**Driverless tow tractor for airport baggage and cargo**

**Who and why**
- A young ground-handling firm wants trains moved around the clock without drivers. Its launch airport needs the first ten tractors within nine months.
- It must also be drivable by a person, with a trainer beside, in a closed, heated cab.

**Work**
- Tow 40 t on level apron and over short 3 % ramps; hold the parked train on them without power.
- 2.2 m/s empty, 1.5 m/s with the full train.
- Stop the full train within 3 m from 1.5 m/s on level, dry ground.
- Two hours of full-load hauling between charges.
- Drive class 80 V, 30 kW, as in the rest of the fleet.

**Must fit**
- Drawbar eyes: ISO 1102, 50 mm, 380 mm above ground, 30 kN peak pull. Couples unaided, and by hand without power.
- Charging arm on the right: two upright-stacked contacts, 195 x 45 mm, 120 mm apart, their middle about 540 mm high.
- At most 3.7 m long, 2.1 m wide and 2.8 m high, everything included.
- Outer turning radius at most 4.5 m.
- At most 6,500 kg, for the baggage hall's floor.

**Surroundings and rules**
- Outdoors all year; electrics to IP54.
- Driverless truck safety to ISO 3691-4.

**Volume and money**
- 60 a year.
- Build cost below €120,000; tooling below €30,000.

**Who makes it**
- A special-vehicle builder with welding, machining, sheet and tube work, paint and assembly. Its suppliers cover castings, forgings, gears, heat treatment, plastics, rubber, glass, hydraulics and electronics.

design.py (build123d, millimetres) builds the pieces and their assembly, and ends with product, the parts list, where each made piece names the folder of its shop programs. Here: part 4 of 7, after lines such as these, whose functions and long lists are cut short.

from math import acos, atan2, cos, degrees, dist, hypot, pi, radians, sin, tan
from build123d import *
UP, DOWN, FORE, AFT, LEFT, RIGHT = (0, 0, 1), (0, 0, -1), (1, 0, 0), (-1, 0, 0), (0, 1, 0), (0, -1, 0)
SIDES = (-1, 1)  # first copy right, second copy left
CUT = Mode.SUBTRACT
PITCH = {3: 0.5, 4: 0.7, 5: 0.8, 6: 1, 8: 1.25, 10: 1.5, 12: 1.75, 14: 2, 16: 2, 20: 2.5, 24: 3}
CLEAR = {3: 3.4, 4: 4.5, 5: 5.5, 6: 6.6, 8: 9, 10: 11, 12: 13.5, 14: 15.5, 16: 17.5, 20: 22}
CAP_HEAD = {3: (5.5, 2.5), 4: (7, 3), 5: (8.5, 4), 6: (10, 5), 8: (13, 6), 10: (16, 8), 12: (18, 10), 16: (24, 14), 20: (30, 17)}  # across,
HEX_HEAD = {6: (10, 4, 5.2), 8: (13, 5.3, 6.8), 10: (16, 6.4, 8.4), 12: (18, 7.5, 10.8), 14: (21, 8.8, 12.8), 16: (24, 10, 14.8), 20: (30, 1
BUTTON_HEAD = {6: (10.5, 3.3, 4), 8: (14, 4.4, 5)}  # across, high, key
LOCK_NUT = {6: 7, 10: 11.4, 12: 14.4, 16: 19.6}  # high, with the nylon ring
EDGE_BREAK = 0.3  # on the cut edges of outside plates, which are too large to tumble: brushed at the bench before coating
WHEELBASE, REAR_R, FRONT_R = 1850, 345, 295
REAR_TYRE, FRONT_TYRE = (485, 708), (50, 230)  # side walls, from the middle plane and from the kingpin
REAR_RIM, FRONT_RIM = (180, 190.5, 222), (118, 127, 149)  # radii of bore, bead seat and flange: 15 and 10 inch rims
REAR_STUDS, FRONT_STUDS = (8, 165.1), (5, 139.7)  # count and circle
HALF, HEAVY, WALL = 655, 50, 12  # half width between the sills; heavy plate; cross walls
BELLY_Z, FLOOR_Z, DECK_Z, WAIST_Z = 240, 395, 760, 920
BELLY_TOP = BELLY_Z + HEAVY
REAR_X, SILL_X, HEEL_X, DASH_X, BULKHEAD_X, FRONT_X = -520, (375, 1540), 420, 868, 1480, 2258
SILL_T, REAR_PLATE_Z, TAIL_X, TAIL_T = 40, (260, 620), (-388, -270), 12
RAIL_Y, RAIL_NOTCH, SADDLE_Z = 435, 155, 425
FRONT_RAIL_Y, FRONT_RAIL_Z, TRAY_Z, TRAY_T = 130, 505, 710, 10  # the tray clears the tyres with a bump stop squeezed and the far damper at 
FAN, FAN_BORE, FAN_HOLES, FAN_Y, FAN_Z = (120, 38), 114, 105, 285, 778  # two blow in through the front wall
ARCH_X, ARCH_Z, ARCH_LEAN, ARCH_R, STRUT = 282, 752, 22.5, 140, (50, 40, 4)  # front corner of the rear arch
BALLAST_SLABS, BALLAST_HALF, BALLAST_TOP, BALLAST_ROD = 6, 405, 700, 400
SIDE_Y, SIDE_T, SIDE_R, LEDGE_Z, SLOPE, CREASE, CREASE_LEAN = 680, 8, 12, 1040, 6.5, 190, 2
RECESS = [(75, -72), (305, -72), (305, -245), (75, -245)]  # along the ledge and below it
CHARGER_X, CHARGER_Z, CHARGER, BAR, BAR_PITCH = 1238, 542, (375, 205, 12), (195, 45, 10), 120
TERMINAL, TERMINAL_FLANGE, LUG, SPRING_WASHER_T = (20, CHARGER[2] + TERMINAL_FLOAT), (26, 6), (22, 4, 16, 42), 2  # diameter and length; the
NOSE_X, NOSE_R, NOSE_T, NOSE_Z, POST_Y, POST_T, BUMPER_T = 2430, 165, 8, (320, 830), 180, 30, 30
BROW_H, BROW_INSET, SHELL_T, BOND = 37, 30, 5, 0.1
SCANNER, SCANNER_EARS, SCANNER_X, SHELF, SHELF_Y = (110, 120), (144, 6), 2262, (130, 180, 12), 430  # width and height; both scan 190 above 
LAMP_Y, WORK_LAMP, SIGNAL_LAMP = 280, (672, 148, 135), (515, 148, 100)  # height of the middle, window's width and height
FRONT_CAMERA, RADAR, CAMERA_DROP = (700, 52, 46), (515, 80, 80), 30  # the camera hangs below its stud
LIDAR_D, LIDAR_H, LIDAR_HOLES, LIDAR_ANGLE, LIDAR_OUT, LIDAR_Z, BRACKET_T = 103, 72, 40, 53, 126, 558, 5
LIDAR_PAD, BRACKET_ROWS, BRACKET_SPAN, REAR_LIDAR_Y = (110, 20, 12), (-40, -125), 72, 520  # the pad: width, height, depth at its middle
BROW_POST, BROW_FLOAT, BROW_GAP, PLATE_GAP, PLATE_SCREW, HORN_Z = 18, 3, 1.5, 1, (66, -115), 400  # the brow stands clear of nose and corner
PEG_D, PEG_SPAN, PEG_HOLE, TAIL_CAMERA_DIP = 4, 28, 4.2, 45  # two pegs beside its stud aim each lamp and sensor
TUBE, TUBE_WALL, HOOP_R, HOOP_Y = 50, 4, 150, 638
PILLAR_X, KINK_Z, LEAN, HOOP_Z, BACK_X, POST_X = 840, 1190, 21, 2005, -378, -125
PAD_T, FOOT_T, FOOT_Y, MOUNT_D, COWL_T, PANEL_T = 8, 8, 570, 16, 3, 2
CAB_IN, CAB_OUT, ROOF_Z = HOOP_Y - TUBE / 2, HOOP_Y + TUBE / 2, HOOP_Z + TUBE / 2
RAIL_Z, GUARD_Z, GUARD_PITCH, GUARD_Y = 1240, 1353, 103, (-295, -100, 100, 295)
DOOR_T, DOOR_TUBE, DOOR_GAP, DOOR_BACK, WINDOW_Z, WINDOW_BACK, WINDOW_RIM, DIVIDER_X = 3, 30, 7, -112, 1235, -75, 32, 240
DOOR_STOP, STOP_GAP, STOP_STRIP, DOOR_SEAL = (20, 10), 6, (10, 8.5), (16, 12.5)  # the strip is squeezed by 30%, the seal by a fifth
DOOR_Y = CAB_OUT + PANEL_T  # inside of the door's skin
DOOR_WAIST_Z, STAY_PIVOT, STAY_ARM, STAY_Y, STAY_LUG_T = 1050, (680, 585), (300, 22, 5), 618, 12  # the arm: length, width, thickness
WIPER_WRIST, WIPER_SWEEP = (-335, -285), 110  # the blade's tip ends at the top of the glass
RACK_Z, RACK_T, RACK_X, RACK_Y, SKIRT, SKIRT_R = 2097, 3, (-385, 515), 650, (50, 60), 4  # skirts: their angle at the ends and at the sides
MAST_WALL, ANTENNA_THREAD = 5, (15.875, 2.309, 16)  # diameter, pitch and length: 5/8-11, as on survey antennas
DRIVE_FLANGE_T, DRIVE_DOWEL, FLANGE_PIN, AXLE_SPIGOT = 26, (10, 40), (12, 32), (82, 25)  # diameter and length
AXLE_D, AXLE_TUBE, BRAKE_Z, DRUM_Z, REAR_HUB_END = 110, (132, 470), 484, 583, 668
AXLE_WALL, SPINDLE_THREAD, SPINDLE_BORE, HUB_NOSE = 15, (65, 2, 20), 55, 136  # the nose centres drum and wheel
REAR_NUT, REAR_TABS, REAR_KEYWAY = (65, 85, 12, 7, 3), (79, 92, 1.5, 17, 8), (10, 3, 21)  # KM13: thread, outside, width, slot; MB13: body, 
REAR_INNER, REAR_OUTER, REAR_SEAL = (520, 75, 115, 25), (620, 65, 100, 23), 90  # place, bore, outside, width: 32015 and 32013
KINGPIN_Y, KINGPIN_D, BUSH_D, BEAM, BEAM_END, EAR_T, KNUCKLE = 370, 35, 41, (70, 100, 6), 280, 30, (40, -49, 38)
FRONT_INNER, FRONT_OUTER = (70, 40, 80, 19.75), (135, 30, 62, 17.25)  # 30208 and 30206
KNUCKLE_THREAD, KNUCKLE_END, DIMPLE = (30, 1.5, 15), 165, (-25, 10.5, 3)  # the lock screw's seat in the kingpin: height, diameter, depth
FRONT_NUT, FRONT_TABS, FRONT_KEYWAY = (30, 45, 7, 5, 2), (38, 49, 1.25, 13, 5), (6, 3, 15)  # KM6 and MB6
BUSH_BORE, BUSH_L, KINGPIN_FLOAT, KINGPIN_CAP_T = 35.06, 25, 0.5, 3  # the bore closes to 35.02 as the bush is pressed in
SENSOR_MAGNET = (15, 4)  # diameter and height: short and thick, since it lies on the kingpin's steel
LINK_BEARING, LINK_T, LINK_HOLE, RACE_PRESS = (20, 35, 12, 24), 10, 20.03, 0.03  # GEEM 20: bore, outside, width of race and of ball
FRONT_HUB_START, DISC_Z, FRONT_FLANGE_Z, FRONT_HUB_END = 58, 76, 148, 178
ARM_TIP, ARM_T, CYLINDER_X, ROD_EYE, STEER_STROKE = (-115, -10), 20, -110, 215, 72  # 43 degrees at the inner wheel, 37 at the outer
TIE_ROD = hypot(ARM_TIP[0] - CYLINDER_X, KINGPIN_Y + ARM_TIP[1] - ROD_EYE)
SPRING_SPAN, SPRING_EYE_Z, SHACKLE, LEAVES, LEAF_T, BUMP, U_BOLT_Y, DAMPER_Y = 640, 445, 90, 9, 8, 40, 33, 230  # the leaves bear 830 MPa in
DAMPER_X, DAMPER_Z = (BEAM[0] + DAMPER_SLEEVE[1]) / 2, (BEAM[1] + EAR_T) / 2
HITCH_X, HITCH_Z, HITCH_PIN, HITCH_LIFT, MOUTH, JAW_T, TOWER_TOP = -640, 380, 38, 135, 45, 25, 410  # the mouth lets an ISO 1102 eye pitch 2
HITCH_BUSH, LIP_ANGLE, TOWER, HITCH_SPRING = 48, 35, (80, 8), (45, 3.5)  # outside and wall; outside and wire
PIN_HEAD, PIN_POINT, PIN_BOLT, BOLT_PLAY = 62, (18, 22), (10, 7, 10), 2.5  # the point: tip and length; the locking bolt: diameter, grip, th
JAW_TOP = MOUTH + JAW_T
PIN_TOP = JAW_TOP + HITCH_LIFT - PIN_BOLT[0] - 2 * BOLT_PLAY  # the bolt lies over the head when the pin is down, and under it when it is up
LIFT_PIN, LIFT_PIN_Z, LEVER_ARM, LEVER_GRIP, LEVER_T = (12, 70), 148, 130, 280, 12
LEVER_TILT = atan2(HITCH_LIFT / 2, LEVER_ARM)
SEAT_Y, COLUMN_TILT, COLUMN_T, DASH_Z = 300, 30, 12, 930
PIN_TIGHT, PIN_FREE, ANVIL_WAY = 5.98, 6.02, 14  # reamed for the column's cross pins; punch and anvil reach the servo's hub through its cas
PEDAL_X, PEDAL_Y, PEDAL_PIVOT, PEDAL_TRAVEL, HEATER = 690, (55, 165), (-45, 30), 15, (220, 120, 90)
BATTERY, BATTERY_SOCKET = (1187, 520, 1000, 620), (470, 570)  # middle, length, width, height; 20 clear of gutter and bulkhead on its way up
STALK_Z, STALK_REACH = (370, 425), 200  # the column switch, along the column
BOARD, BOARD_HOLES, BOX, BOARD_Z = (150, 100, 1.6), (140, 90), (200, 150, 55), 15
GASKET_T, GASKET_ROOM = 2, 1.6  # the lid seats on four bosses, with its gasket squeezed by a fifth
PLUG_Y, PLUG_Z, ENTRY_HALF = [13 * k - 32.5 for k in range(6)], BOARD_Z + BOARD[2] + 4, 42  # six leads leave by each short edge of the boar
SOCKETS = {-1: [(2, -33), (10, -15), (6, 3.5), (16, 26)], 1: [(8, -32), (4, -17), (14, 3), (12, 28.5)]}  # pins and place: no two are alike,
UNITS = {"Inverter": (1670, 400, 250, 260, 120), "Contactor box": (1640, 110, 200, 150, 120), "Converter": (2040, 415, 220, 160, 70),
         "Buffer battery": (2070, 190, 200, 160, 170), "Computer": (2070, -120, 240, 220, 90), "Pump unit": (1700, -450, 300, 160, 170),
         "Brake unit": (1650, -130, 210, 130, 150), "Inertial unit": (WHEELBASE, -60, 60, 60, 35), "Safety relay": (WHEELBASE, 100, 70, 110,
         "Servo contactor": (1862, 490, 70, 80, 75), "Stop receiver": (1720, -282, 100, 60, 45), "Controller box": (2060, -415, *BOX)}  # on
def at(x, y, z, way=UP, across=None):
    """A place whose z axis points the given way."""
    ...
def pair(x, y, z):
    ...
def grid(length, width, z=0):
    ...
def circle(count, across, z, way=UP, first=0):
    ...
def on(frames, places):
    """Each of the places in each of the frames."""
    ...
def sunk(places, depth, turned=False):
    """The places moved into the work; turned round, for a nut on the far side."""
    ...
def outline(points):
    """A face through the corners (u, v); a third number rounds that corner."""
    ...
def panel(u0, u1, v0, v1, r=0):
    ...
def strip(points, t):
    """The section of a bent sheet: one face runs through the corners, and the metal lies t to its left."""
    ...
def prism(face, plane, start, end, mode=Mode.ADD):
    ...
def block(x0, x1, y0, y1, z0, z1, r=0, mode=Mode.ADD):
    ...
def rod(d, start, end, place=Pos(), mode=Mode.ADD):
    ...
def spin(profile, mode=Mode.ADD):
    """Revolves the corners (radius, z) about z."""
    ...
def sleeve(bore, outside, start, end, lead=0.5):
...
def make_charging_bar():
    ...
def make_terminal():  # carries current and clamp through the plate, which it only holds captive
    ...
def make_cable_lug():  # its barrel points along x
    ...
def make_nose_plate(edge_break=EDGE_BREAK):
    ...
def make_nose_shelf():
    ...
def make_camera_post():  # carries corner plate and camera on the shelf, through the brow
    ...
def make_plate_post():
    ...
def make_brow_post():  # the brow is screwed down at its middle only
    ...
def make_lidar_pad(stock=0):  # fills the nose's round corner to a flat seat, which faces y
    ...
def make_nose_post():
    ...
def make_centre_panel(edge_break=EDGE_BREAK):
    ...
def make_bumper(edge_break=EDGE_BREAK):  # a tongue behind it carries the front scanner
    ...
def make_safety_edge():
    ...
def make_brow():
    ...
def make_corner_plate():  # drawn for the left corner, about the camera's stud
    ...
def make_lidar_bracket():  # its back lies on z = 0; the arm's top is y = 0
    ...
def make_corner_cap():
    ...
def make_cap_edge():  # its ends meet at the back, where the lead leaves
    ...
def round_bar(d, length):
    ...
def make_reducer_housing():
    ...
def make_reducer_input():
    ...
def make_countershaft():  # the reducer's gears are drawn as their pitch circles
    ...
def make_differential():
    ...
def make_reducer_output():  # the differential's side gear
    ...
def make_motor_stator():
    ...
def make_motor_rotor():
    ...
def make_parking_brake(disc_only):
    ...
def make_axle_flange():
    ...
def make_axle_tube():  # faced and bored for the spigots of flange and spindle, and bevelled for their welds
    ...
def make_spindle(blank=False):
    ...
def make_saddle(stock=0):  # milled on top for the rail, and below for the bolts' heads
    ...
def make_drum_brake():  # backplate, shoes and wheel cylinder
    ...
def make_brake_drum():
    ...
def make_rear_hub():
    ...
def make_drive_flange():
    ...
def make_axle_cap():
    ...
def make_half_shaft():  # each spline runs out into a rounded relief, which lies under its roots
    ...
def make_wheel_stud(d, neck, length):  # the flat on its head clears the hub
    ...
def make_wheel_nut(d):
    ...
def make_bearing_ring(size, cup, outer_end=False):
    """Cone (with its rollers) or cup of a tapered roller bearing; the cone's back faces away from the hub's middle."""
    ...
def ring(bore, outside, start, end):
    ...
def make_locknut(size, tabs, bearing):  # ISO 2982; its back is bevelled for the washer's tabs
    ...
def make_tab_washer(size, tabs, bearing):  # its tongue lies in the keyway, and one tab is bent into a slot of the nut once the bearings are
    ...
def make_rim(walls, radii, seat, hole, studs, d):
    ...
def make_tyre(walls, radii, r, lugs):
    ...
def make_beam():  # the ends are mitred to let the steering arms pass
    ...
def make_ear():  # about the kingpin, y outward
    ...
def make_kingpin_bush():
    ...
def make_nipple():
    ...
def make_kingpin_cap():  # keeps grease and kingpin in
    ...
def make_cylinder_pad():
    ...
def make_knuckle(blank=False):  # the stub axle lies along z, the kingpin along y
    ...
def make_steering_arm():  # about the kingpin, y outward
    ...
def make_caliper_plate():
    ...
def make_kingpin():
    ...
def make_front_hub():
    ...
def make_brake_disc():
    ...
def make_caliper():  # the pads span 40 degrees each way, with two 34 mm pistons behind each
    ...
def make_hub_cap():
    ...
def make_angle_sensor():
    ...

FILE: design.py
def make_hitch_pin():  # for the 50 mm drawbar eye of ISO 1102
    r, head, tip = HITCH_PIN / 2 - 0.15, PIN_HEAD / 2, MOUTH - HITCH_LIFT
    with BuildPart() as p:
        spin([(0, tip), (PIN_POINT[0] / 2, tip), (r, tip + PIN_POINT[1]), (r, JAW_TOP - 0.5), (r + 0.5, JAW_TOP), (head - 0.5, JAW_TOP), (head, JAW_TOP + 0.5), (head, PIN_TOP - 0.5), (head - 0.5, PIN_TOP), (0, PIN_TOP)])
        tapped([Pos(0, 0, PIN_TOP)], 12, 22)
        drilled([at(-head, 0, LIFT_PIN_Z, AFT)], LIFT_PIN[0] - 0.02, LIFT_PIN[1] / 2 + 3)
    return p.part


def make_pin_lock(moving):  # the bolt is sprung in; its solenoid or its knob draws it out
    d, grip, throw = PIN_BOLT
    with BuildPart() as p:
        if moving:
            spin([(0, PIN_HEAD / 2 - grip - TOWER[0] / 2), (d / 2, PIN_HEAD / 2 - grip - TOWER[0] / 2, 0.5), (d / 2, 30), (12, 30), (12, 36), (d / 2, 36), (d / 2, 88), (16, 94), (16, 104, 4), (0, 104)])
        else:
            spin([(0, -TOWER[1]), (12, -TOWER[1]), (12, 0), (0, 0)])
            prism(hexagon(46), Plane.XY, 0, 12)
            rod(44, 12, 80)
            rod(d + 0.1, -TOWER[1], 80, mode=CUT)
            rod(24.2, 30, 36 + throw, mode=CUT)
    return p.part


def make_lever_lug():
    with BuildPart() as p:
        block(-20, LEVER_ARM - LIFT_PIN[0] - 2, -22, 22, 0, LEVER_T, 6)
        holes([Pos(0, 0, LEVER_T)], 10, LEVER_T)
    return p.part


def make_hitch_lever(edge_break=EDGE_BREAK):  # lifts the pin by hand, 3.3 to 1, and runs the actuator's ball screw back
    knee, far = LEVER_ARM + 45, hypot(LEVER_ARM, HITCH_LIFT / 2)
    end, normal = Vector(knee + LEVER_GRIP * cos(LEVER_TILT), LEVER_GRIP * sin(LEVER_TILT)), Vector(-sin(LEVER_TILT), cos(LEVER_TILT)) * 12
    with BuildPart() as p:
        prism(outline([(-20, -20, 18), (knee + 5, -20, 60), ((end - normal).X, (end - normal).Y, 11), ((end + normal).X, (end + normal).Y, 11), (knee - 5, 20, 30), (-20, 20, 18)]), Plane.XY, 0.1, LEVER_T + 0.1)
        break_edges(p.part, edge_break)
        holes([Pos(0, 0, 2 * LEVER_T)], 12.3, 2 * LEVER_T)
        with BuildSketch(Pos((LEVER_ARM + far) / 2, 0, 0)):
            SlotCenterToCenter(far - LEVER_ARM + 4, LIFT_PIN[0] + 0.3)
        extrude(amount=2 * LEVER_T, mode=CUT)
    return p.part


def make_hitch_spring():
    with BuildPart() as p:
        rod(HITCH_SPRING[0], 0, TOWER_TOP - PIN_TOP)
        rod(HITCH_SPRING[0] - 2 * HITCH_SPRING[1], 0, TOWER_TOP - PIN_TOP, mode=CUT)
    return p.part


def make_actuator(moving):
    top = TOWER_TOP + HITCH_LIFT + 75
    with BuildPart() as p:
        if moving:
            rod(36, PIN_TOP, TOWER_TOP + 60)  # it also guides the spring
            rod(12, PIN_TOP - 13, PIN_TOP)
        else:
            rod(130, TOWER_TOP, TOWER_TOP + 10)
            rod(62, TOWER_TOP, top)
            rod(52, top - 120, top, Pos(0, 60, 0))
            block(-31, 31, -31, 88, top, top + 30, 26)
            rod(36.1, TOWER_TOP, TOWER_TOP + 60 + HITCH_LIFT, mode=CUT)
            holes(ACTUATOR_SCREWS, CLEAR[8], 10)
    return p.part


# ---- In the cab
def make_seat():
    with BuildPart() as p:
        block(-180, 180, -258, 258, 0, 8, 15)
        prism(outline([(-175, 8), (175, 8), (175, 40), (255, 55, 20), (260, 150, 40), (-175, 120)]), Plane.XZ, -225, 225)
        prism(outline([(-215, 0), (215, 0), (225, 380, 200), (190, 545, 110), (-190, 545, 110), (-225, 380, 200)]), Plane((-140, 0, 70), x_dir=LEFT, z_dir=(cos(radians(10)), 0, sin(radians(10)))), -35, 70)
        fillet(p.faces().filter_by(lambda f: f.center().Z > 250 and f.normal_at().X > 0.9).edges().filter_by(lambda e: e.center().Z > 200), 25)
        holes(SEAT_SCREWS, CLEAR[8], 8)
    return p.part

def make_column_bracket():
    foot, slope, x = COLUMN.position, tan(radians(COLUMN_TILT)), DASH_X - COLUMN_T
    with BuildPart() as p:
        prism(strip([(x, 850), (x, foot.Z + (x - foot.X) * slope, 16), (foot.X - 62, foot.Z - 62 * slope)], COLUMN_T), Plane.XZ, -SEAT_Y - 65, -SEAT_Y + 65)
        holes(BRACKET_BOLTS, CLEAR[10], COLUMN_T)
        holes(on([COLUMN], SERVO_SCREWS), CLEAR[8], COLUMN_T, 10)
        holes([COLUMN], 45, COLUMN_T)
    return p.part


def make_steering_valve(moving):
    with BuildPart() as p:
        if moving:
            rod(30, -90, -COLUMN_T - 2)
            rod(44, -90, -70)
            prism(hexagon(14.1), Plane.XY, -COLUMN_T - 22, 0, CUT)
        else:
            block(-52, 52, -52, 52, -125, -COLUMN_T, 10)
            rod(30.1, -90.1, 0, mode=CUT)
            rod(44.2, -90.1, -69.9, mode=CUT)
            tapped(SERVO_SCREWS, 8, 20, 10 + COLUMN_T)
    return p.part


def make_column_servo(moving):
    with BuildPart() as p:
        if moving:
            rod(32, 0, 60)
            rod(70, 20, 44)
            prism(hexagon(14), Plane.XY, -COLUMN_T - 20, 0)
            rod(20.1, 25, 60, mode=CUT)
            holes([COLUMN_PIN], PIN_TIGHT, 34, -2)
        else:
            block(-54, 54, -54, 54, 0, 10, 8)
            rod(92, 0, 95)
            rod(60, -190, -30, at(0, 0, 46, LEFT))
            rod(32.1, 0, 95, mode=CUT)
            rod(70.4, 19.9, 44.1, mode=CUT)
            rod(48.1, 65, 95, mode=CUT)
            holes([COLUMN_GRUB], 8, 24, -2)
            holes([COLUMN_PIN], ANVIL_WAY, 94, -32)
            holes(SERVO_SCREWS, CLEAR[8], 10)
    return p.part


def make_column_tube():
    with BuildPart() as p:
        spin([(19, 65), (23.5, 65), (24, 66), (24, 95), (25, 95), (25, 439.5), (24.5, 440), (21.3, 440), (20.995, 439.7), (20.995, 428), (19, 428)])
    return p.part


def make_column_shaft():
    with BuildPart() as p:
        spin([(0, 25), (9, 25), (10, 27), (10, 60), (11, 60), (11, 428), (10.005, 428), (10.005, 480), (9, 482), (0, 482)])
        holes([COLUMN_PIN], PIN_FREE, 60)
        holes([WHEEL_PIN], PIN_TIGHT, 60)
    return p.part


def make_column_switch():  # the right stalk selects the direction, the left works lamps, indicators and wiper, and its end the horn
    with BuildPart() as p:
        block(-45, 45, -55, 55, *STALK_Z, 25)
        for s in SIDES:
            stalk = at(0, s * 45, sum(STALK_Z) / 2, (0, s, 0.15))
            rod(12, 0, STALK_REACH - 110, stalk)
            rod(24, STALK_REACH - 110, STALK_REACH - 45, stalk)
        rod(50.1, *STALK_Z, mode=CUT)
        holes([STALK_GRUB], 8, 25)
    return p.part


def make_steering_wheel():
    with BuildPart() as p:
        with Locations((0, 0, 510)):
            Torus(170, 15)
        spin([(10.03, 450), (34, 450), (45, 480), (45, 496, 6), (0, 496), (0, 482), (10.03, 482)])
        for turn in (0, 105, 255):
            with Locations(Rot(0, 0, turn) * Pos(102, 0, 493) * Rot(0, -14, 0)):
                Box(135, 26 if turn else 20, 10)
        holes([WHEEL_PIN], 6, 90, -15)
    return p.part


def make_dash():
    x, z = DASH_FACE.position.X, DASH_FACE.position.Z
    with BuildPart() as p:
        prism(strip([(DASH_X - 3, DASH_Z + 40), (DASH_X - 3, DASH_Z, 4), (x + DASH_Z - z, DASH_Z, 7), (x - 50, z - 50)], 3), Plane.XZ, -530, 530)
        holes(DASH_SCREWS, CLEAR[6], 3)
        holes([DISPLAY, RELEASE], CLEAR[10], 3)
        holes([DASH_STOP, KEY_SWITCH, PARK_SWITCH], 22.5, 3)
        for k in range(-3, 4):  # the heater blows up at the windscreen
            y = HEATER_AT.position.Y + 24 * k
            block(792, 820, y - 5, y + 5, DASH_Z - 3, DASH_Z, 4, CUT)
    return p.part


def make_pedal():
    with BuildPart() as p:
        block(-90, 60, -36, 36, 0, 8, 8)
        block(-55, 10, -28, 28, 8, 45)
        with Locations(Pos(35, 0, 105) * Rot(0, -45, 0)):
            Box(220, 75, 12)
        holes(PEDAL_SCREWS, CLEAR[8], 8)
    return p.part


def make_brake_pedal(moving):  # the tread pushes a tandem master cylinder
    pivot = Plane(PEDAL_AXIS)
    with BuildPart() as p:
        if moving:
            tread = Plane(PEDAL_AXIS * Rot(0, 0, 45))
            rod(16, -24, 24, PEDAL_AXIS)
            prism(sector(18, 10), pivot, -6, 6)
            prism(panel(-14, 200, 26, 38, 3), tread, -37.5, 37.5)
            for s in SIDES:
                prism(outline([(-14, -14, 13), (16, -14, 13), (70, 27), (-14, 27)]), tread, *sorted((s * 16.2, s * 24)))
        else:
            block(-112, 165, -40, 40, 0, 8, 8)
            rod(44, -16, 16, PEDAL_AXIS)
            block(PEDAL_PIVOT[0], 45, -16, 16, 8, 34)
            rod(34, 40, 160, at(0, 0, 25, FORE))
            block(112, 158, -19, 19, 36, 95, 8)  # reservoir
            rod(16.1, -16, 16, PEDAL_AXIS, CUT)
            prism(sector(18.2, 10 + PEDAL_TRAVEL / 2), Plane(PEDAL_AXIS * Rot(0, 0, -PEDAL_TRAVEL / 2)), -6.1, 6.1, CUT)
            holes(MASTER_SCREWS, CLEAR[8], 8)
    return p.part


def make_heater():  # on the dash wall, y up
    width, high, depth = HEATER
    with BuildPart() as p:
        block(-width / 2, width / 2, -high / 2, high / 2, 0, depth, 10)
        block(-width / 2 - 24, width / 2 + 24, -45, -5, 0, 3, 6)
        block(-85, 85, high / 2, DASH_Z - 4 - HEATER_AT.position.Z, 45, 79)  # duct to the slots in the dash
        with GridLocations(1, 12, 1, 7), Locations((0, 0, depth)):
            Box(width - 60, 6, 8, mode=CUT)  # inlet
        holes(HEATER_SCREWS, CLEAR[6], 3)
    return p.part


def make_inside_mirror():  # bonded under the header tube
    with BuildPart() as p:
        block(-20, 20, -30, 30, -8, 0)
        rod(16, -110, -8)
        prism(panel(-145, 145, -215, -100, 20), Plane.YZ, -12, 14)
    return p.part


def make_wiper_motor():
    with BuildPart() as p:
        block(-50, 130, -38, 8, -48, -COWL_T, 8)
        for place in WIPER_PIVOTS:
            rod(16, -COWL_T, 12, place)
            rod(8.1, -30, 12, place, CUT)
            rod(12.1, -30.1, -23.9, place, CUT)
    return p.part


def make_wiper_spindle():
    with BuildPart() as p:
        rod(8, -30, 34)
        rod(12, -30, -24)
    return p.part


def make_wiper_arm():  # along x from its spindle, which is knurled
    wrist = Pos(hypot(*WIPER_WRIST), 0, 0)
    with BuildPart() as p:
        block(0, wrist.position.X, -5, 5, 24, 32)
        rod(24, 20, 38)
        rod(16, 24, 32, wrist)
        rod(7.95, 20, 34, mode=CUT)
        rod(6.1, 24, 32, wrist, CUT)
    return p.part


def make_wiper_blade():  # the two arms keep it parallel
    with BuildPart() as p:
        block(-36, 36, -10, 10, 18, 23.9, 8)
        prism(strip([(10, -175), (-65, 170)], 13), Plane.XY, 5, 22)
        for place in WIPER_PIVOTS:
            rod(6, 20, 33, place)
            rod(10, 32.1, 35, place)
    return p.part


# ---- Lamps, sensors and electric units, all bought
def stud(length, d=10):
    rod(d, -length, 0)


def pegs(length):
    for place in PEGS:
        rod(PEG_D, -length, 0, place)


def make_wall_unit(w, h, y=0, round_face=False, reach=NOSE_X - NOSE_T - FRONT_X - 6):
    """A lamp or sensor on a stalk, with an M10 stud."""
    with BuildPart() as p:
        stud(WALL + 14)
        pegs(6)
        rod(36, 0, reach - 60)
        if round_face:
            revolve(Pos(0, y, 0) * (Plane.XZ * outline([(0, reach - 75), (25, reach - 75), (w / 2, reach - 35), (w / 2, reach - 8, 6), (0, reach)])), Axis((0, y, 0), UP))
        else:
            block(-w / 2, w / 2, y - h / 2, y + h / 2, reach - 70, reach - 4, 8)
            with Locations(*[(0, y + h * k / 5, reach - 2) for k in range(-2, 3)]):
                Box(w - 14, h / 9, 4)
    return p.part


def make_box_unit(length, width, high, grip):
    """A small sealed case with an M10 stud under it."""
    with BuildPart() as p:
        block(-length / 2, length / 2, -width / 2, width / 2, 0, high, 10)
        chamfer(p.faces().sort_by(Axis.Z)[-1].edges(), 6)
        stud(grip + 14)
    return p.part


def make_corner_camera():
    with BuildPart() as p:
        stud(3 + POST_H + NOSE_T + 14)
        pegs(2.5)
        spin([(0, 0), (25, 0), (25, 16), (14, 24), (14, 30), (20, 36), (13, 46), (13, 62), (0, 62)])
        prism(panel(-35, 35, 58, 126, 18), Plane.YZ, -34, 32)
        chamfer(p.faces().sort_by(Axis.X)[-1].edges(), 6)
        rod(34, 30, 36, at(0, 0, 92, FORE))
    return p.part


def make_side_camera():  # on the nose's corner; -x is forward on the left
    with BuildPart() as p:
        stud(NOSE_T + 14)
        pegs(5)
        block(-8, 8, -19, 19, 0, 6, 6)
        rod(26, 0, 62)
        block(-112, 22, -22, 22, 52, 96, 8)
    return p.part


def make_tail_camera():  # its foot tips it down at the hitch and the ground behind
    head = Pos(0, 0, 52) * Rot(degrees(TAIL_LEAN) + TAIL_CAMERA_DIP, 0, 0)
    with BuildPart() as p:
        stud(TAIL_T + 20)
        pegs(6)
        rod(40, 0, 40)
        prism(panel(-32, 32, -25, 25, 8), Plane(head), -30, 35)
        rod(30, 35, 41, head)
    return p.part


def make_rack_camera():  # hangs under its arm and looks along x
    with BuildPart() as p:
        prism(panel(-68, 68, -48, 0, 10), Plane.YZ, -26, 30)
        rod(10, 0, 18)
        pegs(-3)
        for s in SIDES:
            rod(26, 28, 34, at(0, s * 42, -24, FORE))
    return p.part


def make_sonar(length):
    with BuildPart() as p:
        rod(24, -length, 0)
        spin([(0, 0), (22, 0), (22, 4), (18, 8), (12, 8), (12, 4), (0, 4)])
    return p.part


def make_lidar(window):
    """The spinning lidar's case, or the window band round it; its base is z = 0."""
    r = LIDAR_D / 2
    with BuildPart() as p:
        if window:
            spin([(r - 4, 18), (r - 1, 18), (r - 1, 54), (r - 4, 54)])
        else:
            spin([(0, 0), (r, 0), (r, 18), (r - 4, 18), (r - 4, 54), (r, 54), (r, LIDAR_H, 4), (0, LIDAR_H)])
            holes([q * Rot(180, 0, 0) for q in LIDAR_SCREWS], 6, 14)
            holes([Pos(0, 0, LIDAR_H)], 6, 14)
    return p.part


def make_antenna():
    with BuildPart() as p:
        spin([(0, 24), (ANTENNA_THREAD[0] / 2, 24), (ANTENNA_THREAD[0] / 2, 5), (8.5, 5), (8.5, 0), (18, 0), (74, 20), (76, 26, 2), (55, 44, 60), (0, 50)])
    return p.part


def make_scanner():  # hangs from its two ears and looks along x
    (width, high), (span, t) = SCANNER, SCANNER_EARS
    with BuildPart() as p:
        block(-width / 2, width / 2, -width / 2, width / 2, 45 - high, 0, 25)
        block(-20, 20, -span / 2 - 12, span / 2 + 12, -t, 0, 8)
        spin([(0, 45 - high), (width / 2 - 14, 45 - high), (width / 2 - 4, 6 - high), (width / 2 - 4, -high), (0, -high)])  # window
        holes(SCANNER_SCREWS, CLEAR[8], t)
    return p.part


def make_fan():  # blows along z; its wheel is drawn as part of it
    size, depth = FAN
    with BuildPart() as p:
        block(-size / 2, size / 2, -size / 2, size / 2, 0, depth, 6)
        rod(FAN_BORE, 0, depth, mode=CUT)
        rod(48, 6, depth)
        with Locations(*[Rot(0, 0, 360 * k / 7) * Pos(38, 0, 19) * Rot(35, 0, 0) for k in range(7)]):
            Box(32, 26, 2)
        for turn in (0, 90):  # finger guard
            prism(panel(-size / 2, size / 2, -2, 2), Plane(Rot(0, 0, turn)), depth - 3, depth)
        for bore in (62, 80, 98):
            prism(disc(bore + 4) - disc(bore), Plane.XY, depth - 3, depth)
        holes(FAN_SCREWS, CLEAR[4], depth)
    return p.part


def make_beacon():
    with BuildPart() as p:
        stud(RACK_T + 14)
        spin([(0, 0), (55, 0), (55, 40), (31, 52), (31, 185, 26), (0, 185)])
    return p.part


def make_panel_button(mushroom):
    with BuildPart() as p:
        rod(22, -40, 0)
        spin([(0, 0), (15, 0), (15, 12), (20, 16), (20, 28, 8), (0, 30)] if mushroom else [(0, 0), (15, 0), (15, 10), (0, 10)])
        if not mushroom:
            block(-12, 12, -1.5, 1.5, 10, 36, 1)
    return p.part


def make_plug(d, t):
    with BuildPart() as p:
        spin([(0, -t - 3), (d / 2 - 1, -t - 3), (d / 2 + 0.8, -t), (d / 2, -t), (d / 2, 0), (d / 2 + 3, 0), (d / 2 + 1, 2), (0, 2)])
    return p.part


def make_grommet(d, length, leads=()):  # leads: place and diameter of each that passes its membrane
    bore = d / 2 - min(3, d / 8)
    with BuildPart() as p:
        spin([(bore, -length - 3), (d / 2 - 0.5, -length - 3), (d / 2 + 0.8, -length), (d / 2, -length), (d / 2, 0), (d / 2 + 3, 0), (d / 2 + 2, 2), (bore, 2)])
        if leads:
            rod(d, 0, 2)
        for x, y, across in leads:
            holes([Pos(x, y, 2)], across, 2)
    return p.part


def make_eye_bolt():
    with BuildPart() as p:
        rod(12, -20.5, 0)
        rod(30, 0, 10)
        with Locations(Pos(0, 0, 27) * Rot(0, 90, 0)):
            Torus(21, 6)
    return p.part


def make_battery():
    length, width, high = BATTERY[1:]
    with BuildPart() as p:
        block(-length / 2, length / 2, -width / 2, width / 2, 0, high, 12)
        block(-length / 2 + 10, length / 2 - 10, -width / 2 - 36, width / 2 + 36, 0, 10)
        block(-length / 2 + 25, length / 2 - 25, -width / 2 + 25, width / 2 - 25, high - 10, high, 10, CUT)
        for s in SIDES:
            block(-70, 70, s * (width / 2 + 15) - 20, s * (width / 2 + 15) + 20, *BATTERY_SOCKET)  # power and charging sockets
            prism(outline([(-60, high - 10), (60, high - 10), (32, high + 65, 28), (-32, high + 65, 28)]), Plane.XZ, s * (width / 2 - 40) - 6, s * (width / 2 - 40) + 6)  # lifting eyes
        rod(36, -width / 2, width / 2, at(0, 0, high + 30, LEFT), CUT)
        holes(on([Pos(-BATTERY[0], 0, -BELLY_TOP)], BATTERY_SCREWS), CLEAR[12], 10)
    return p.part


def make_unit(name):
    length, width, high = UNITS[name][2:]
    with BuildPart() as p:
        block(-length / 2, length / 2, -width / 2 - 22, width / 2 + 22, 0, 5, 6)
        if name == "Pump unit":
            block(-40, 40, -width / 2, width / 2, 5, high - 20, 6)
            rod(130, -length / 2, -40, at(0, 0, 80, FORE))
            prism(panel(-width / 2, width / 2, 5, high, 25), Plane.YZ, 40, length / 2)
            block(-125, -55, 40, width / 2, 55, 105)  # terminal box
        else:
            block(-length / 2, length / 2, -width / 2, width / 2, 5, high, 8)
        if name in ("Inverter", "Converter", "Computer"):
            with GridLocations(1, 20, 1, int(width / 20) - 1), Locations((0, 0, high - 9)):
                Box(length, 12, 18, mode=CUT)
        if name == "Inverter":  # its fan
            block(-10, 110, -60, 60, high, high + 25, 8)
            rod(112, high + 20, high + 25, Pos(50, 0, 0), CUT)
        if name == "Contactor box":
            block(-20, 20, -65, 65, high, high + 22, 6)  # cover of the three branch fuses
        if name == "Brake unit":
            block(-45, 45, -35, 35, high, high + 55, 20)  # reservoir
        if name == "Controller box":
            block(3 - length / 2, length / 2 - 3, 3 - width / 2, width / 2 - 3, 5, high, 5, CUT)
            for post, pillar in zip(grid(*BOARD_HOLES, BOARD_Z), LID_SCREWS):
                rod(7, -10, 0, post)
                rod(12, -high, -3 - GASKET_ROOM, pillar)
                rod(7.5, -10, -3, pillar)
            holes(grid(*BOARD_HOLES, BOARD_Z), 3, 8)
            holes(LID_SCREWS, 4, 14, 3)
            for s in SIDES:  # slots for the entry strips
                block(s * length / 2 - 3, s * length / 2 + 3, -ENTRY_HALF, ENTRY_HALF, PLUG_Z - 8, high, mode=CUT)
        holes(unit_screws(name), CLEAR[8], 5)
    return p.part


def make_entry_strip():  # slit to each hole, so that leads go in with their plugs on; drawn as it is squeezed by slot and leads
    top = BOX[2] - PLUG_Z
    with BuildPart() as p:
        block(-ENTRY_HALF, ENTRY_HALF, -8, top, -3, 0)
        for z in (-5, 0):
            block(-ENTRY_HALF - 3, ENTRY_HALF + 3, -11, top, z, z + 2)
        holes([Pos(x, 0, 2) for x in PLUG_Y], 6, 7)
    return p.part


def make_box_gasket():  # drawn free, into the lid; it also rings the screws
    with BuildPart() as p:
        block(-BOX[0] / 2, BOX[0] / 2, -BOX[1] / 2, BOX[1] / 2, BOX[2], BOX[2] + GASKET_T, 8)
        block(16 - BOX[0] / 2, BOX[0] / 2 - 16, 16 - BOX[1] / 2, BOX[1] / 2 - 16, BOX[2], BOX[2] + GASKET_T, 8, CUT)
        holes(LID_SCREWS, 8, 3 + GASKET_ROOM)
    return p.part


def make_box_lid():
    with BuildPart() as p:
        block(-BOX[0] / 2, BOX[0] / 2, -BOX[1] / 2, BOX[1] / 2, BOX[2] + GASKET_ROOM, BOX[2] + GASKET_ROOM + 3, 8)
        holes(LID_SCREWS, CLEAR[4], 3)
    return p.part


def make_controller_board():
    with BuildPart() as p:
        block(-BOARD[0] / 2, BOARD[0] / 2, -BOARD[1] / 2, BOARD[1] / 2, 0, BOARD[2])
        holes(grid(*BOARD_HOLES, BOARD[2]), 3.2, BOARD[2])
        holes([Pos(s * (BOARD[0] / 2 - 5.2), y + t * (0.75 * pins - 3.65) * (pins > 6), BOARD[2]) for s in SIDES for pins, y in SOCKETS[s] for t in SIDES[:1 + (pins > 6)]], 3, BOARD[2])  # for the sockets' pegs
    return p.part


# ---- Standard parts
def cap_screw(d, length):
    with BuildPart() as p:
        spin([(0, -length), (d / 2, -length), (d / 2, 0), (CAP_HEAD[d][0] / 2, 0), (CAP_HEAD[d][0] / 2, 0.9 * d), (CAP_HEAD[d][0] / 2 - 0.1 * d, d), (0, d)])
        prism(hexagon(CAP_HEAD[d][1]), Plane.XY, 0.45 * d, d, CUT)
    return p.part


def button_screw(d, length):
    across, high, key = BUTTON_HEAD[d]
    with BuildPart() as p:
        spin([(0, -length), (d / 2, -length), (d / 2, 0), (across / 2, 0), (across / 2, 0.15 * high), (0.4 * across, 0.65 * high), (0.65 * key, high), (0, high)])
        prism(hexagon(key), Plane.XY, 0.4 * high, high, CUT)
    return p.part


def countersunk_screw(d, length):
    with BuildPart() as p:
        spin([(0, -length), (d / 2, -length), (d / 2, -0.62 * d), (1.12 * d, 0), (0, 0)])
        prism(hexagon(5), Plane.XY, -3.5, 0, CUT)
    return p.part


def hex_bolt(d, length):
    with BuildPart() as p:
        rod(d, -length, 0)
        prism(hexagon(HEX_HEAD[d][0]), Plane.XY, 0, HEX_HEAD[d][1])
    return p.part


def shoulder_screw(shoulder, grip, d, length):
    with BuildPart() as p:
        spin([(0, -grip - length), (d / 2, -grip - length), (d / 2, -grip), (shoulder / 2, -grip), (shoulder / 2, 0), (0.76 * shoulder, 0), (0.76 * shoulder, 0.7 * shoulder), (0, 0.7 * shoulder)])
        prism(hexagon(shoulder / 2), Plane.XY, 0.3 * shoulder, 0.7 * shoulder, CUT)
    return p.part


def nut(d, flats=None, high=None):
    with BuildPart() as p:
        prism(hexagon(flats or HEX_HEAD[d][0]), Plane.XY, 0, high or HEX_HEAD[d][2])
        rod(d, 0, 20, mode=CUT)
    return p.part


def lock_nut(d):
    flats, _, high = HEX_HEAD[d]
    with BuildPart() as p:
        prism(hexagon(flats), Plane.XY, 0, high)
        spin([(0, high), (0.47 * flats, high), (0.47 * flats, LOCK_NUT[d] - 0.07 * flats), (0.4 * flats, LOCK_NUT[d]), (0, LOCK_NUT[d])])
        rod(d, 0, LOCK_NUT[d], mode=CUT)
    return p.part


def set_screw(d, length):
    with BuildPart() as p:
        spin([(0, -length), (d / 2 - 0.6, -length), (d / 2, 0.6 - length), (d / 2, 0), (0, 0)])
        prism(hexagon(d / 2), Plane.XY, -0.6 * d, 0, CUT)
    return p.part


def coiled_pin(d, length):
    with BuildPart() as p:
        sleeve(d / 2, d, 0, length, 1)
    return p.part


def threaded_rod(d, length):
    with BuildPart() as p:
        rod(d, -length, 0)
    return p.part


# ---- Lists for the product
PLACES = {}


def placed(name, piece, places):
    PLACES[name] = places
    return [place * piece for place in places]


def copies(*names, side=None):
    """The copies of the pieces named; with side, only the right half (-1) or the left half (1) of each."""
    found = []
    for name in names:
        every = [f"{name}-{k + 1}" for k in range(len(PLACES[name]))] if name in PLACES else [name]
        found += every if side is None else every[:len(every) // 2] if side < 0 else every[len(every) // 2:]
    return found


def join(how, first, second):
    """Joins the copies of two pieces in turn; the more numerous are shared out evenly."""
    a, b = copies(first), copies(second)
    count = max(len(a), len(b))
    return [[a[k * len(a) // count], b[k * len(b) // count], how] for k in range(count)]


def put(name, way=UP, travel=300, side=None):
    return [{"put": [name] if name[0] == "@" else copies(name, side=side), "from": list(way), "travel": travel}]


def fit(name, travel=60, side=None):
    """Each copy comes in along its own axis; those that come the same way share a step."""
    steps = {}
    for copy in copies(name, side=side):
        way = Plane(PLACES[name][int(copy.rpartition("-")[2]) - 1]).z_dir
        steps.setdefault(tuple(round(v, 4) + 0 for v in way), []).append(copy)
    return [{"put": names, "from": list(way), "travel": travel} for way, names in steps.items()]


def fit_singly(name, travel=60, then=(), side=None, numbers=None):
    """One copy a step, each along its own axis, after the further moves given."""
    chosen = [f"{name}-{k}" for k in numbers] if numbers else copies(name, side=side)
    return [{"put": [copy], "path": [list(Plane(PLACES[name][int(copy.rpartition("-")[2]) - 1]).z_dir * travel), *map(list, then)]} for copy in chosen]


def inward(name, travel=300, sense=1):
    return [step for s in SIDES for step in put(name, (0, s * sense, 0), travel, s)]


def unit(*names, way=UP, travel=300, side=None):
    """The parts of one bought unit, which go in together."""
    return [{"put": copies(*names, side=side), "from": list(way), "travel": travel}]


def group(name, steps, way=None, travel=None, **other_way):
    return [{"group": name, "steps": steps}, {"put": ["@" + name], **(other_way or {"from": list(way), "travel": travel})}]


def made(name, material, finish, folder=None):
    return {name: {"folder": folder or name.lower().replace(" ", "_"), "material": material, "finish": finish}}


def bought(name, what, finish=None, grams=None, threads=(), material=None):
    more = {"finish": finish, "grams": grams, "threads": list(threads), "material": material}
    return {name: {"bought": what, **{key: value for key, value in more.items() if value}}}


def thread(places, d, length, male=False, start=0, pitch=None):
    """Threads that run from start to start + length under each place."""
    return [{"male": male, "d": d, "pitch": pitch or PITCH[d], "from": list(a.position), "to": list(b.position)} for a, b in zip(sunk(places, start), sunk(places, start + length))]


def cable(d, finish, *corners, moving=None):
    """A cable in straight runs, bent at its corners. moving: the body that carries its last corners, and how many; it hangs in a loose bow before them."""
    spots = [c.position if isinstance(c, Location) else Vector(c) for c in corners]
    runs = [b - a for a, b in zip(spots, spots[1:])]
    body, bow = (moving[0], len(spots) - moving[1] - 1) if moving else ("frame", len(spots))
    through = [["frame", list(spots[0]), list(runs[0].normalized())]]
    for k, (here, a, b) in enumerate(zip(spots[1:], runs, runs[1:]), 1):
        room = min(a.length * (0.98 if k == 1 else 0.49), b.length * (0.98 if k == len(runs) - 1 else 0.49))
        ease = room if k == bow else min(room, 4 * d * tan(radians(a.get_angle(b)) / 2) + 1)
        through += [[body if k > bow else "frame", list(here - a.normalized() * ease), list(a.normalized())], [body if k >= bow else "frame", list(here + b.normalized() * ease), list(b.normalized())]]
    return {"d": d, "finish": finish, "through": through + [[body, list(spots[-1]), list(runs[-1].normalized())]]}


if __name__ == "__main__":
    HOME = [Pos()]
    ARCH_STRUTS = [Pos(arch_x((ARCH_Z + FLOOR_Z) / 2) - STRUT[0] / 2 / cos(radians(ARCH_LEAN)), s * (HALF + SILL_T / 2), (ARCH_Z + FLOOR_Z) / 2) * Rot(0, -ARCH_LEAN, 0) for s in SIDES]
    HANGERS, SHACKLES = ([Pos(x, s * FRONT_RAIL_Y + t * (grip / 2 - 5), z) for s in SIDES for t in SIDES] for (x, z), grip in zip(SPRING_PINS[:2], SPRING_GRIPS))
    SPRING_PLATES = on([AXLE], pair(0, FRONT_RAIL_Y, U_BOLT_TOP))
    DAMPERS, DAMPER_SEATS = on([AXLE], pair(DAMPER_X, DAMPER_Y, DAMPER_Z)), pair(WHEELBASE + DAMPER_X, DAMPER_Y, TRAY_Z)
    DAMPER_EYES, SHACKLE_EYES = on(DAMPERS, [at(0, 0, 0, FORE)]), sunk(SPRING_BOLTS[2::3], SPRING_GRIPS[2] / 2)
    EARS = on(KINGPINS, [Pos(0, 0, BEAM[1] / 2 + EAR_T), Pos(0, 0, BEAM[1] / 2 + EAR_T).inverse() * Rot(0, 180, 0)])
    ARM_PINS = [AXLE * Pos(ARM_TIP[0], s * (KINGPIN_Y + ARM_TIP[1]), 0) for s in SIDES]
    ROD_PINS = on([AXLE], pair(CYLINDER_X, ROD_EYE, 0))
    TIE_RODS = [at(*a.position, UP, b.position - a.position) for a, b in zip(ROD_PINS, ARM_PINS)]
    TIE_ROD_EYES, LINK_GRIP = on(TIE_RODS, [Pos(), Pos(TIE_ROD, 0, 0)]), LINK_BEARING[3] + 2 * LINK_T
    CAPPED_EARS, REAR_STUD, FRONT_STUD = EARS[:2] + EARS[3:], (14, 18, 64), (12, 16, 45)  # thread, neck and length
    CROSS_TUBES = [at(x, -CAB_IN, z, LEFT, FORE) for x, z in ((BACK_X + TUBE / 2, RAIL_Z), (BACK_X + TUBE / 2, COWL[3][1] - COWL_T - TUBE / 2), (MIRROR_INSIDE.position.X, COWL[3][1] - COWL_T - TUBE / 2))]
    DOOR_TUBES = pair(0, DOOR_Y - DOOR_TUBE / 2, 0)
    HINGES, STOP_Y = [h[k] for k in (0, 1) for h in DOOR_HINGES], DOOR_Y - DOOR_TUBE - STOP_GAP
    SEAL_DROP, SEAL_END = PAD_T + 3, DOOR_BACK - 3  # the tail rounds off under the back panel
    CONTROLLER = unit_at("Controller box")
    BROW = Pos(NOSE_X, 0, NOSE_Z[1] + BROW_GAP)
    TERMINAL_ENDS = sunk(on([CHARGER_AT], on(BARS, BAR_SCREWS)), BAR[2] + TERMINAL[1] + TERMINAL_FLANGE[1], True)
    STAY_GRIP = STAY_ARM[2] + 0.25
    assembly = Compound(children=[
        *placed("Belly", make_belly(), HOME),  # Belly
        *placed("Sill", make_sill(), pair(0, HALF + SILL_T / 2, 0)),  # Sill
        *placed("Cab floor", make_cab_floor(), HOME),  # Cab floor
        *placed("Rear rail", make_rear_rail(), pair(0, RAIL_Y, 0)),  # Rear rail
        *placed("Rear plate", make_rear_plate(), HOME),  # Rear plate
        *placed("Seat box", make_seat_box(), HOME),  # Seat box
        *placed("Tail", make_tail(), HOME),  # Tail
        *placed("Stop panel", make_stop_panel(), TAIL_STOPS),  # Stop panel
        *placed("Scanner shelf", make_scanner_shelf(), SCANNERS[1:]),  # Scanner shelf
        *placed("Right fender", make_fender(-1), [Pos(0, -HALF, 0)]),  # Right fender
        *placed("Left fender", make_fender(1), [Pos(0, HALF, 0)]),  # Left fender
        *placed("Arch strut", make_arch_strut(), ARCH_STRUTS),  # Arch strut
        *placed("Dash wall", make_dash_wall(), HOME),  # Dash wall
        *placed("Gutter", make_gutter(), HOME),  # Gutter
        *placed("Cowl seal", make_cowl_seal(), HOME),  # Cowl seal
        *placed("Bulkhead", make_bulkhead(), HOME),  # Bulkhead
        *placed("Front wall", make_front_wall(), HOME),  # Front wall
        *placed("Tray", make_tray(), HOME),  # Tray
        *placed("Front rail", make_front_rail(), pair(0, FRONT_RAIL_Y, 0)),  # Front rail
        *placed("Outrigger", make_outrigger(), [Pos(WHEELBASE, 0, 0) * Rot(0, 0, 90 - 90 * s) for s in SIDES]),  # Outrigger
        *placed("Spring hanger", make_spring_hanger(), HANGERS),  # Spring hanger
        *placed("Right side body", make_side_body(-1), HOME),  # Right side body
        *placed("Left side body", make_side_body(1), HOME),  # Left side body
        *placed("Recess plate", make_recess_plate(), [LEDGE * Pos((RECESS[0][0] + RECESS[1][0]) / 2, 0, 0) * Rot(0, 0, 90 - 90 * s) for s in SIDES]),  # Recess plate
        *placed("Side plug", make_plug(22, SIDE_T), [side_plug(s, x, z) for s in SIDES for x, z in SIDE_PLUGS]),  # Side plug
        *placed("Ballast slab", make_ballast_slab(), [Pos(REAR_X + HEAVY * (k + 1), 0, 0) for k in range(BALLAST_SLABS)]),  # Ballast slab
        *placed("Ballast rod", threaded_rod(20, BALLAST_ROD), sunk(BALLAST_RODS, -25)),  # Ballast rod
        *placed("Ballast nut", nut(20), BALLAST_RODS + sunk(BALLAST_RODS, HEAVY * (BALLAST_SLABS + 1), True)),  # Ballast nut

        *placed("Charging plate", make_charging_plate(), [CHARGER_AT]),  # Charging plate
        *placed("Charging bar", make_charging_bar(), on([CHARGER_AT], BARS)),  # Charging bar
        *placed("Bar screw", countersunk_screw(8, 45), on([CHARGER_AT], on(BARS, BAR_SCREWS))),  # Bar screw
        *placed("Terminal", make_terminal(), sunk(PLACES["Bar screw"], BAR[2], True)),  # Terminal
        *placed("Cable lug", make_cable_lug(), [TERMINAL_ENDS[1] * Rot(0, 0, 180), TERMINAL_ENDS[2]]),  # Cable lug
        *placed("Bar washer", ring(8.4, 18, 0, SPRING_WASHER_T), [end * Pos(0, 0, LUG[1] * (k in (1, 2))) for k, end in enumerate(TERMINAL_ENDS)]),  # Bar washer
        *placed("Bar nut", nut(8), sunk(PLACES["Bar washer"], -SPRING_WASHER_T)),  # Bar nut
        *placed("Charging plate washer", ring(8.4, 16, 0, 1.6), on([CHARGER_AT], CHARGER_SCREWS)),  # Charging plate washer
        *placed("Charging plate screw", button_screw(8, 25), sunk(PLACES["Charging plate washer"], -1.6)),  # Charging plate screw
        *placed("Nose plate", make_nose_plate(), HOME),  # Nose plate
        *placed("Nose shelf", make_nose_shelf(), HOME),  # Nose shelf
        *placed("Nose post", make_nose_post(), POSTS),  # Nose post
        *placed("Centre panel", make_centre_panel(), HOME),  # Centre panel
        *placed("Nose bolt", hex_bolt(16, 40), on(POSTS, NOSE_BOLTS)),  # Nose bolt
        *placed("Bumper", make_bumper(), HOME),  # Bumper
        *placed("Bumper screw", cap_screw(12, 50), on(POSTS, BUMPER_SCREWS)),  # Bumper screw
        *placed("Safety edge", make_safety_edge(), [Pos(0, 0, NOSE_Z[0] - BUMPER_T / 2)]),  # Safety edge
        *placed("Scanner", make_scanner(), SCANNERS),  # Scanner
        *placed("Scanner screw", cap_screw(8, 16), on(SCANNERS, SCANNER_SCREWS)),  # Scanner screw
        *placed("Brow", make_brow(), [BROW]),  # Brow
        *placed("Camera post", make_camera_post(), sunk(CORNER_CAMERAS, 3)),  # Camera post
        *placed("Plate post", make_plate_post(), sunk(PLATE_SCREWS, 3)),  # Plate post
        *placed("Brow post", make_brow_post(), sunk([BROW_SCREW], SHELL_T)),  # Brow post
        *placed("Brow washer", ring(6.4, 18, 0, 1.6), [BROW_SCREW]),  # Brow washer
        *placed("Brow screw", button_screw(6, 16), sunk([BROW_SCREW], -1.6)),  # Brow screw
        *placed("Plate screw", button_screw(6, 12), PLATE_SCREWS),  # Plate screw
        *placed("Corner plate", make_corner_plate(), [c * Pos(0, 0, -1.5) * Rot(90 - 90 * s, 0, 0) for c, s in zip(CORNER_CAMERAS, SIDES)]),  # Corner plate
        *placed("Corner camera", make_corner_camera(), CORNER_CAMERAS),  # Corner camera
        *placed("Side camera", make_side_camera(), [c * Rot(0, 0, 90 - 90 * s) for c, s in zip(SIDE_CAMERAS, SIDES)]),  # Side camera
        *placed("Headlamp", make_wall_unit(100, 100, round_face=True, reach=125), HEADLAMPS),  # Headlamp
        *placed("Work lamp", make_wall_unit(WORK_LAMP[1] - 6, WORK_LAMP[2] - 6), WORK_LAMPS),  # Work lamp
        *placed("Signal lamp", make_wall_unit(SIGNAL_LAMP[1] - 6, SIGNAL_LAMP[2] - 6), SIGNAL_LAMPS),  # Signal lamp
        *placed("Nose camera", make_wall_unit(60, 60, -CAMERA_DROP, round_face=True), [NOSE_CAMERA]),  # Nose camera
        *placed("Radar", make_wall_unit(90, 90), [NOSE_RADAR]),  # Radar
        *placed("Horn", make_wall_unit(90, 90, round_face=True, reach=100), [HORN]),  # Horn
        *placed("Nose sonar", make_sonar(36), NOSE_SONARS),  # Nose sonar
        *placed("Fender sonar", make_sonar(36), FENDER_SONARS),  # Fender sonar
        *placed("Lidar pad", make_lidar_pad(), on(LIDAR_SEATS, [Pos(0, y, 0) * Rot(90, 0, 0) for y in BRACKET_ROWS])),  # Lidar pad
        *placed("Lidar bracket", make_lidar_bracket(), BRACKETS),  # Lidar bracket
        *placed("Bracket screw", cap_screw(8, 16), on(BRACKETS, BRACKET_SCREWS)),  # Bracket screw
        *placed("Corner cap", make_corner_cap(), CORNER_LIDARS),  # Corner cap
        *placed("Corner cap screw", button_screw(6, 40), on(CORNER_LIDARS, sunk(LIDAR_SCREWS, -25))),  # Corner cap screw
        *placed("Cap edge", make_cap_edge(), CORNER_LIDARS[:2]),  # Cap edge
        *placed("Lidar", make_lidar(False), sunk(CORNER_LIDARS, BRACKET_T, True) + [MAST_LIDAR]),  # Lidar
        *placed("Lidar window", make_lidar(True), PLACES["Lidar"]),  # Lidar window
        *placed("Reducer housing", make_reducer_housing(), HOME),  # Reducer housing
        *placed("Reducer input", make_reducer_input(), [MOTOR]),  # Reducer input
        *placed("Countershaft", make_countershaft(), [COUNTERSHAFT]),  # Countershaft
        *placed("Differential", make_differential(), REAR[1:]),  # Differential
        *placed("Reducer output", make_reducer_output(), REAR),  # Reducer output
        *placed("Motor stator", make_motor_stator(), [MOTOR]),  # Motor stator
        *placed("Motor rotor", make_motor_rotor(), [MOTOR]),  # Motor rotor
        *placed("Motor screw", cap_screw(12, 35), on([MOTOR], MOTOR_SCREWS)),  # Motor screw
        *placed("Parking brake", make_parking_brake(False), [MOTOR]),  # Parking brake
        *placed("Parking brake disc", make_parking_brake(True), [MOTOR]),  # Parking brake disc
        *placed("Parking brake screw", cap_screw(8, 75), on([MOTOR], PARK_SCREWS)),  # Parking brake screw
        *placed("Axle flange", make_axle_flange(), REAR),  # Axle flange
        *placed("Axle tube", make_axle_tube(), REAR),  # Axle tube
        *placed("Spindle", make_spindle(), REAR),  # Spindle
        *placed("Saddle", make_saddle(), SADDLES),  # Saddle
        *placed("Flange screw", cap_screw(12, 40), on(REAR, FLANGE_SCREWS)),  # Flange screw
        *placed("Flange pin", coiled_pin(*FLANGE_PIN), on(REAR, sunk(FLANGE_PINS, FLANGE_PIN[1] / 2))),  # Flange pin
        *placed("Saddle bolt", hex_bolt(16, 110), on(SADDLES, SADDLE_HOLES)),  # Saddle bolt
        *placed("Drum brake", make_drum_brake(), REAR),  # Drum brake
        *placed("Drum brake screw", cap_screw(12, 20), on(REAR, BRAKE_SCREWS)),  # Drum brake screw
        *placed("Rear hub", make_rear_hub(), REAR),  # Rear hub
        *placed("Rear seal", ring(REAR_SEAL, REAR_INNER[2], BRAKE_Z + 22, BRAKE_Z + 34), REAR),  # Rear seal
        *placed("Rear inner cone", make_bearing_ring(REAR_INNER, False), REAR),  # Rear inner cone
        *placed("Rear inner cup", make_bearing_ring(REAR_INNER, True), REAR),  # Rear inner cup
        *placed("Rear outer cone", make_bearing_ring(REAR_OUTER, False, True), REAR),  # Rear outer cone
        *placed("Rear outer cup", make_bearing_ring(REAR_OUTER, True, True), REAR),  # Rear outer cup
        *placed("Rear tab washer", make_tab_washer(REAR_NUT, REAR_TABS, REAR_OUTER), REAR),  # Rear tab washer
        *placed("Rear locknut", make_locknut(REAR_NUT, REAR_TABS, REAR_OUTER), REAR),  # Rear locknut
        *placed("Half shaft", make_half_shaft(), REAR),  # Half shaft
        *placed("Drive flange", make_drive_flange(), REAR),  # Drive flange
        *placed("Axle cap", make_axle_cap(), REAR),  # Axle cap
        *placed("Drive screw", cap_screw(8, 45), on(REAR, DRIVE_SCREWS)),  # Drive screw
        *placed("Drive dowel", coiled_pin(*DRIVE_DOWEL), on(REAR, sunk(DRIVE_DOWELS, DRIVE_DOWEL[1] / 2))),  # Drive dowel
        *placed("Rear stud", make_wheel_stud(*REAR_STUD), on(REAR, REAR_STUD_HEADS)),  # Rear stud
        *placed("Brake drum", make_brake_drum(), REAR),  # Brake drum
        *placed("Rear rim", make_rim(REAR_TYRE, REAR_RIM, (DRUM_Z + 12, DRUM_Z + 24), HUB_NOSE + 0.4, REAR_STUDS, 14), REAR),  # Rear rim
        *placed("Rear tyre", make_tyre(REAR_TYRE, REAR_RIM, REAR_R, 30), REAR),  # Rear tyre
        *placed("Rear wheel nut", make_wheel_nut(14), on(REAR, circle(*REAR_STUDS, DRUM_Z + 24))),  # Rear wheel nut
        *placed("Beam", make_beam(), [AXLE]),  # Beam
        *placed("Ear", make_ear(), EARS),  # Ear
        *placed("Cylinder pad", make_cylinder_pad(), [AXLE]),  # Cylinder pad
        *placed("Kingpin bush", make_kingpin_bush(), EARS),  # Kingpin bush
        *placed("Kingpin seal", ring(KINGPIN_D, BUSH_D, 0.5 - EAR_T, -0.5 - BUSH_L), EARS),  # Kingpin seal
        *placed("Grease nipple", make_nipple(), on(EARS, [NIPPLE])),  # Grease nipple
        *placed("Kingpin cap", make_kingpin_cap(), CAPPED_EARS),  # Kingpin cap
        *placed("Cap screw", cap_screw(5, 12), on(CAPPED_EARS, sunk(SENSOR_SCREWS, -KINGPIN_CAP_T))),  # Cap screw
        *placed("Knuckle", make_knuckle(), FRONT),  # Knuckle
        *placed("Steering arm", make_steering_arm(), [AXLE * Pos(0, s * KINGPIN_Y, 0) * Rot(90 - 90 * s, 0, 0) for s in SIDES]),  # Steering arm
        *placed("Caliper plate", make_caliper_plate(), AHEAD),  # Caliper plate
        *placed("Kingpin", make_kingpin(), KINGPINS),  # Kingpin
        *placed("Lock screw", set_screw(10, 25), on(FRONT, [at(KINGPIN_D / 2 - DIMPLE[2] - 0.5 + 25, DIMPLE[0], 0, FORE)])),  # Lock screw
        *placed("Thrust race", ring(KINGPIN_D, 52, KNUCKLE[2], KNUCKLE[2] + 6), KINGPINS),  # Thrust race
        *placed("Thrust seat", ring(KINGPIN_D + 2, 52, KNUCKLE[2] + 6, BEAM[1] / 2), KINGPINS),  # Thrust seat
        *placed("Sensor magnet", round_bar(*SENSOR_MAGNET), sunk([EARS[2]], KINGPIN_FLOAT)),  # Sensor magnet
        *placed("Angle sensor", make_angle_sensor(), [EARS[2]]),  # Angle sensor
        *placed("Sensor screw", cap_screw(5, 16), on([EARS[2]], sunk(SENSOR_SCREWS, -5))),  # Sensor screw
        *placed("Front hub", make_front_hub(), FRONT),  # Front hub
        *placed("Front seal", ring(55, 80, FRONT_HUB_START, FRONT_HUB_START + 10), FRONT),  # Front seal
        *placed("Front inner cone", make_bearing_ring(FRONT_INNER, False), FRONT),  # Front inner cone
        *placed("Front inner cup", make_bearing_ring(FRONT_INNER, True), FRONT),  # Front inner cup
        *placed("Front outer cone", make_bearing_ring(FRONT_OUTER, False, True), FRONT),  # Front outer cone
        *placed("Front outer cup", make_bearing_ring(FRONT_OUTER, True, True), FRONT),  # Front outer cup
        *placed("Front tab washer", make_tab_washer(FRONT_NUT, FRONT_TABS, FRONT_OUTER), FRONT),  # Front tab washer
        *placed("Front locknut", make_locknut(FRONT_NUT, FRONT_TABS, FRONT_OUTER), FRONT),  # Front locknut
        *placed("Hub cap", make_hub_cap(), FRONT),  # Hub cap
        *placed("Brake disc", make_brake_disc(), FRONT),  # Brake disc
        *placed("Disc screw", cap_screw(8, 25), on(FRONT, DISC_SCREWS)),  # Disc screw
        *placed("Caliper", make_caliper(), AHEAD),  # Caliper
        *placed("Caliper screw", cap_screw(16, 45), on(AHEAD, CALIPER_SCREWS)),  # Caliper screw
        *placed("Front stud", make_wheel_stud(*FRONT_STUD), on(FRONT, FRONT_STUD_HEADS)),  # Front stud
        *placed("Front rim", make_rim(FRONT_TYRE, FRONT_RIM, (FRONT_FLANGE_Z, FRONT_FLANGE_Z + 10), 90.2, FRONT_STUDS, 12), FRONT),  # Front rim
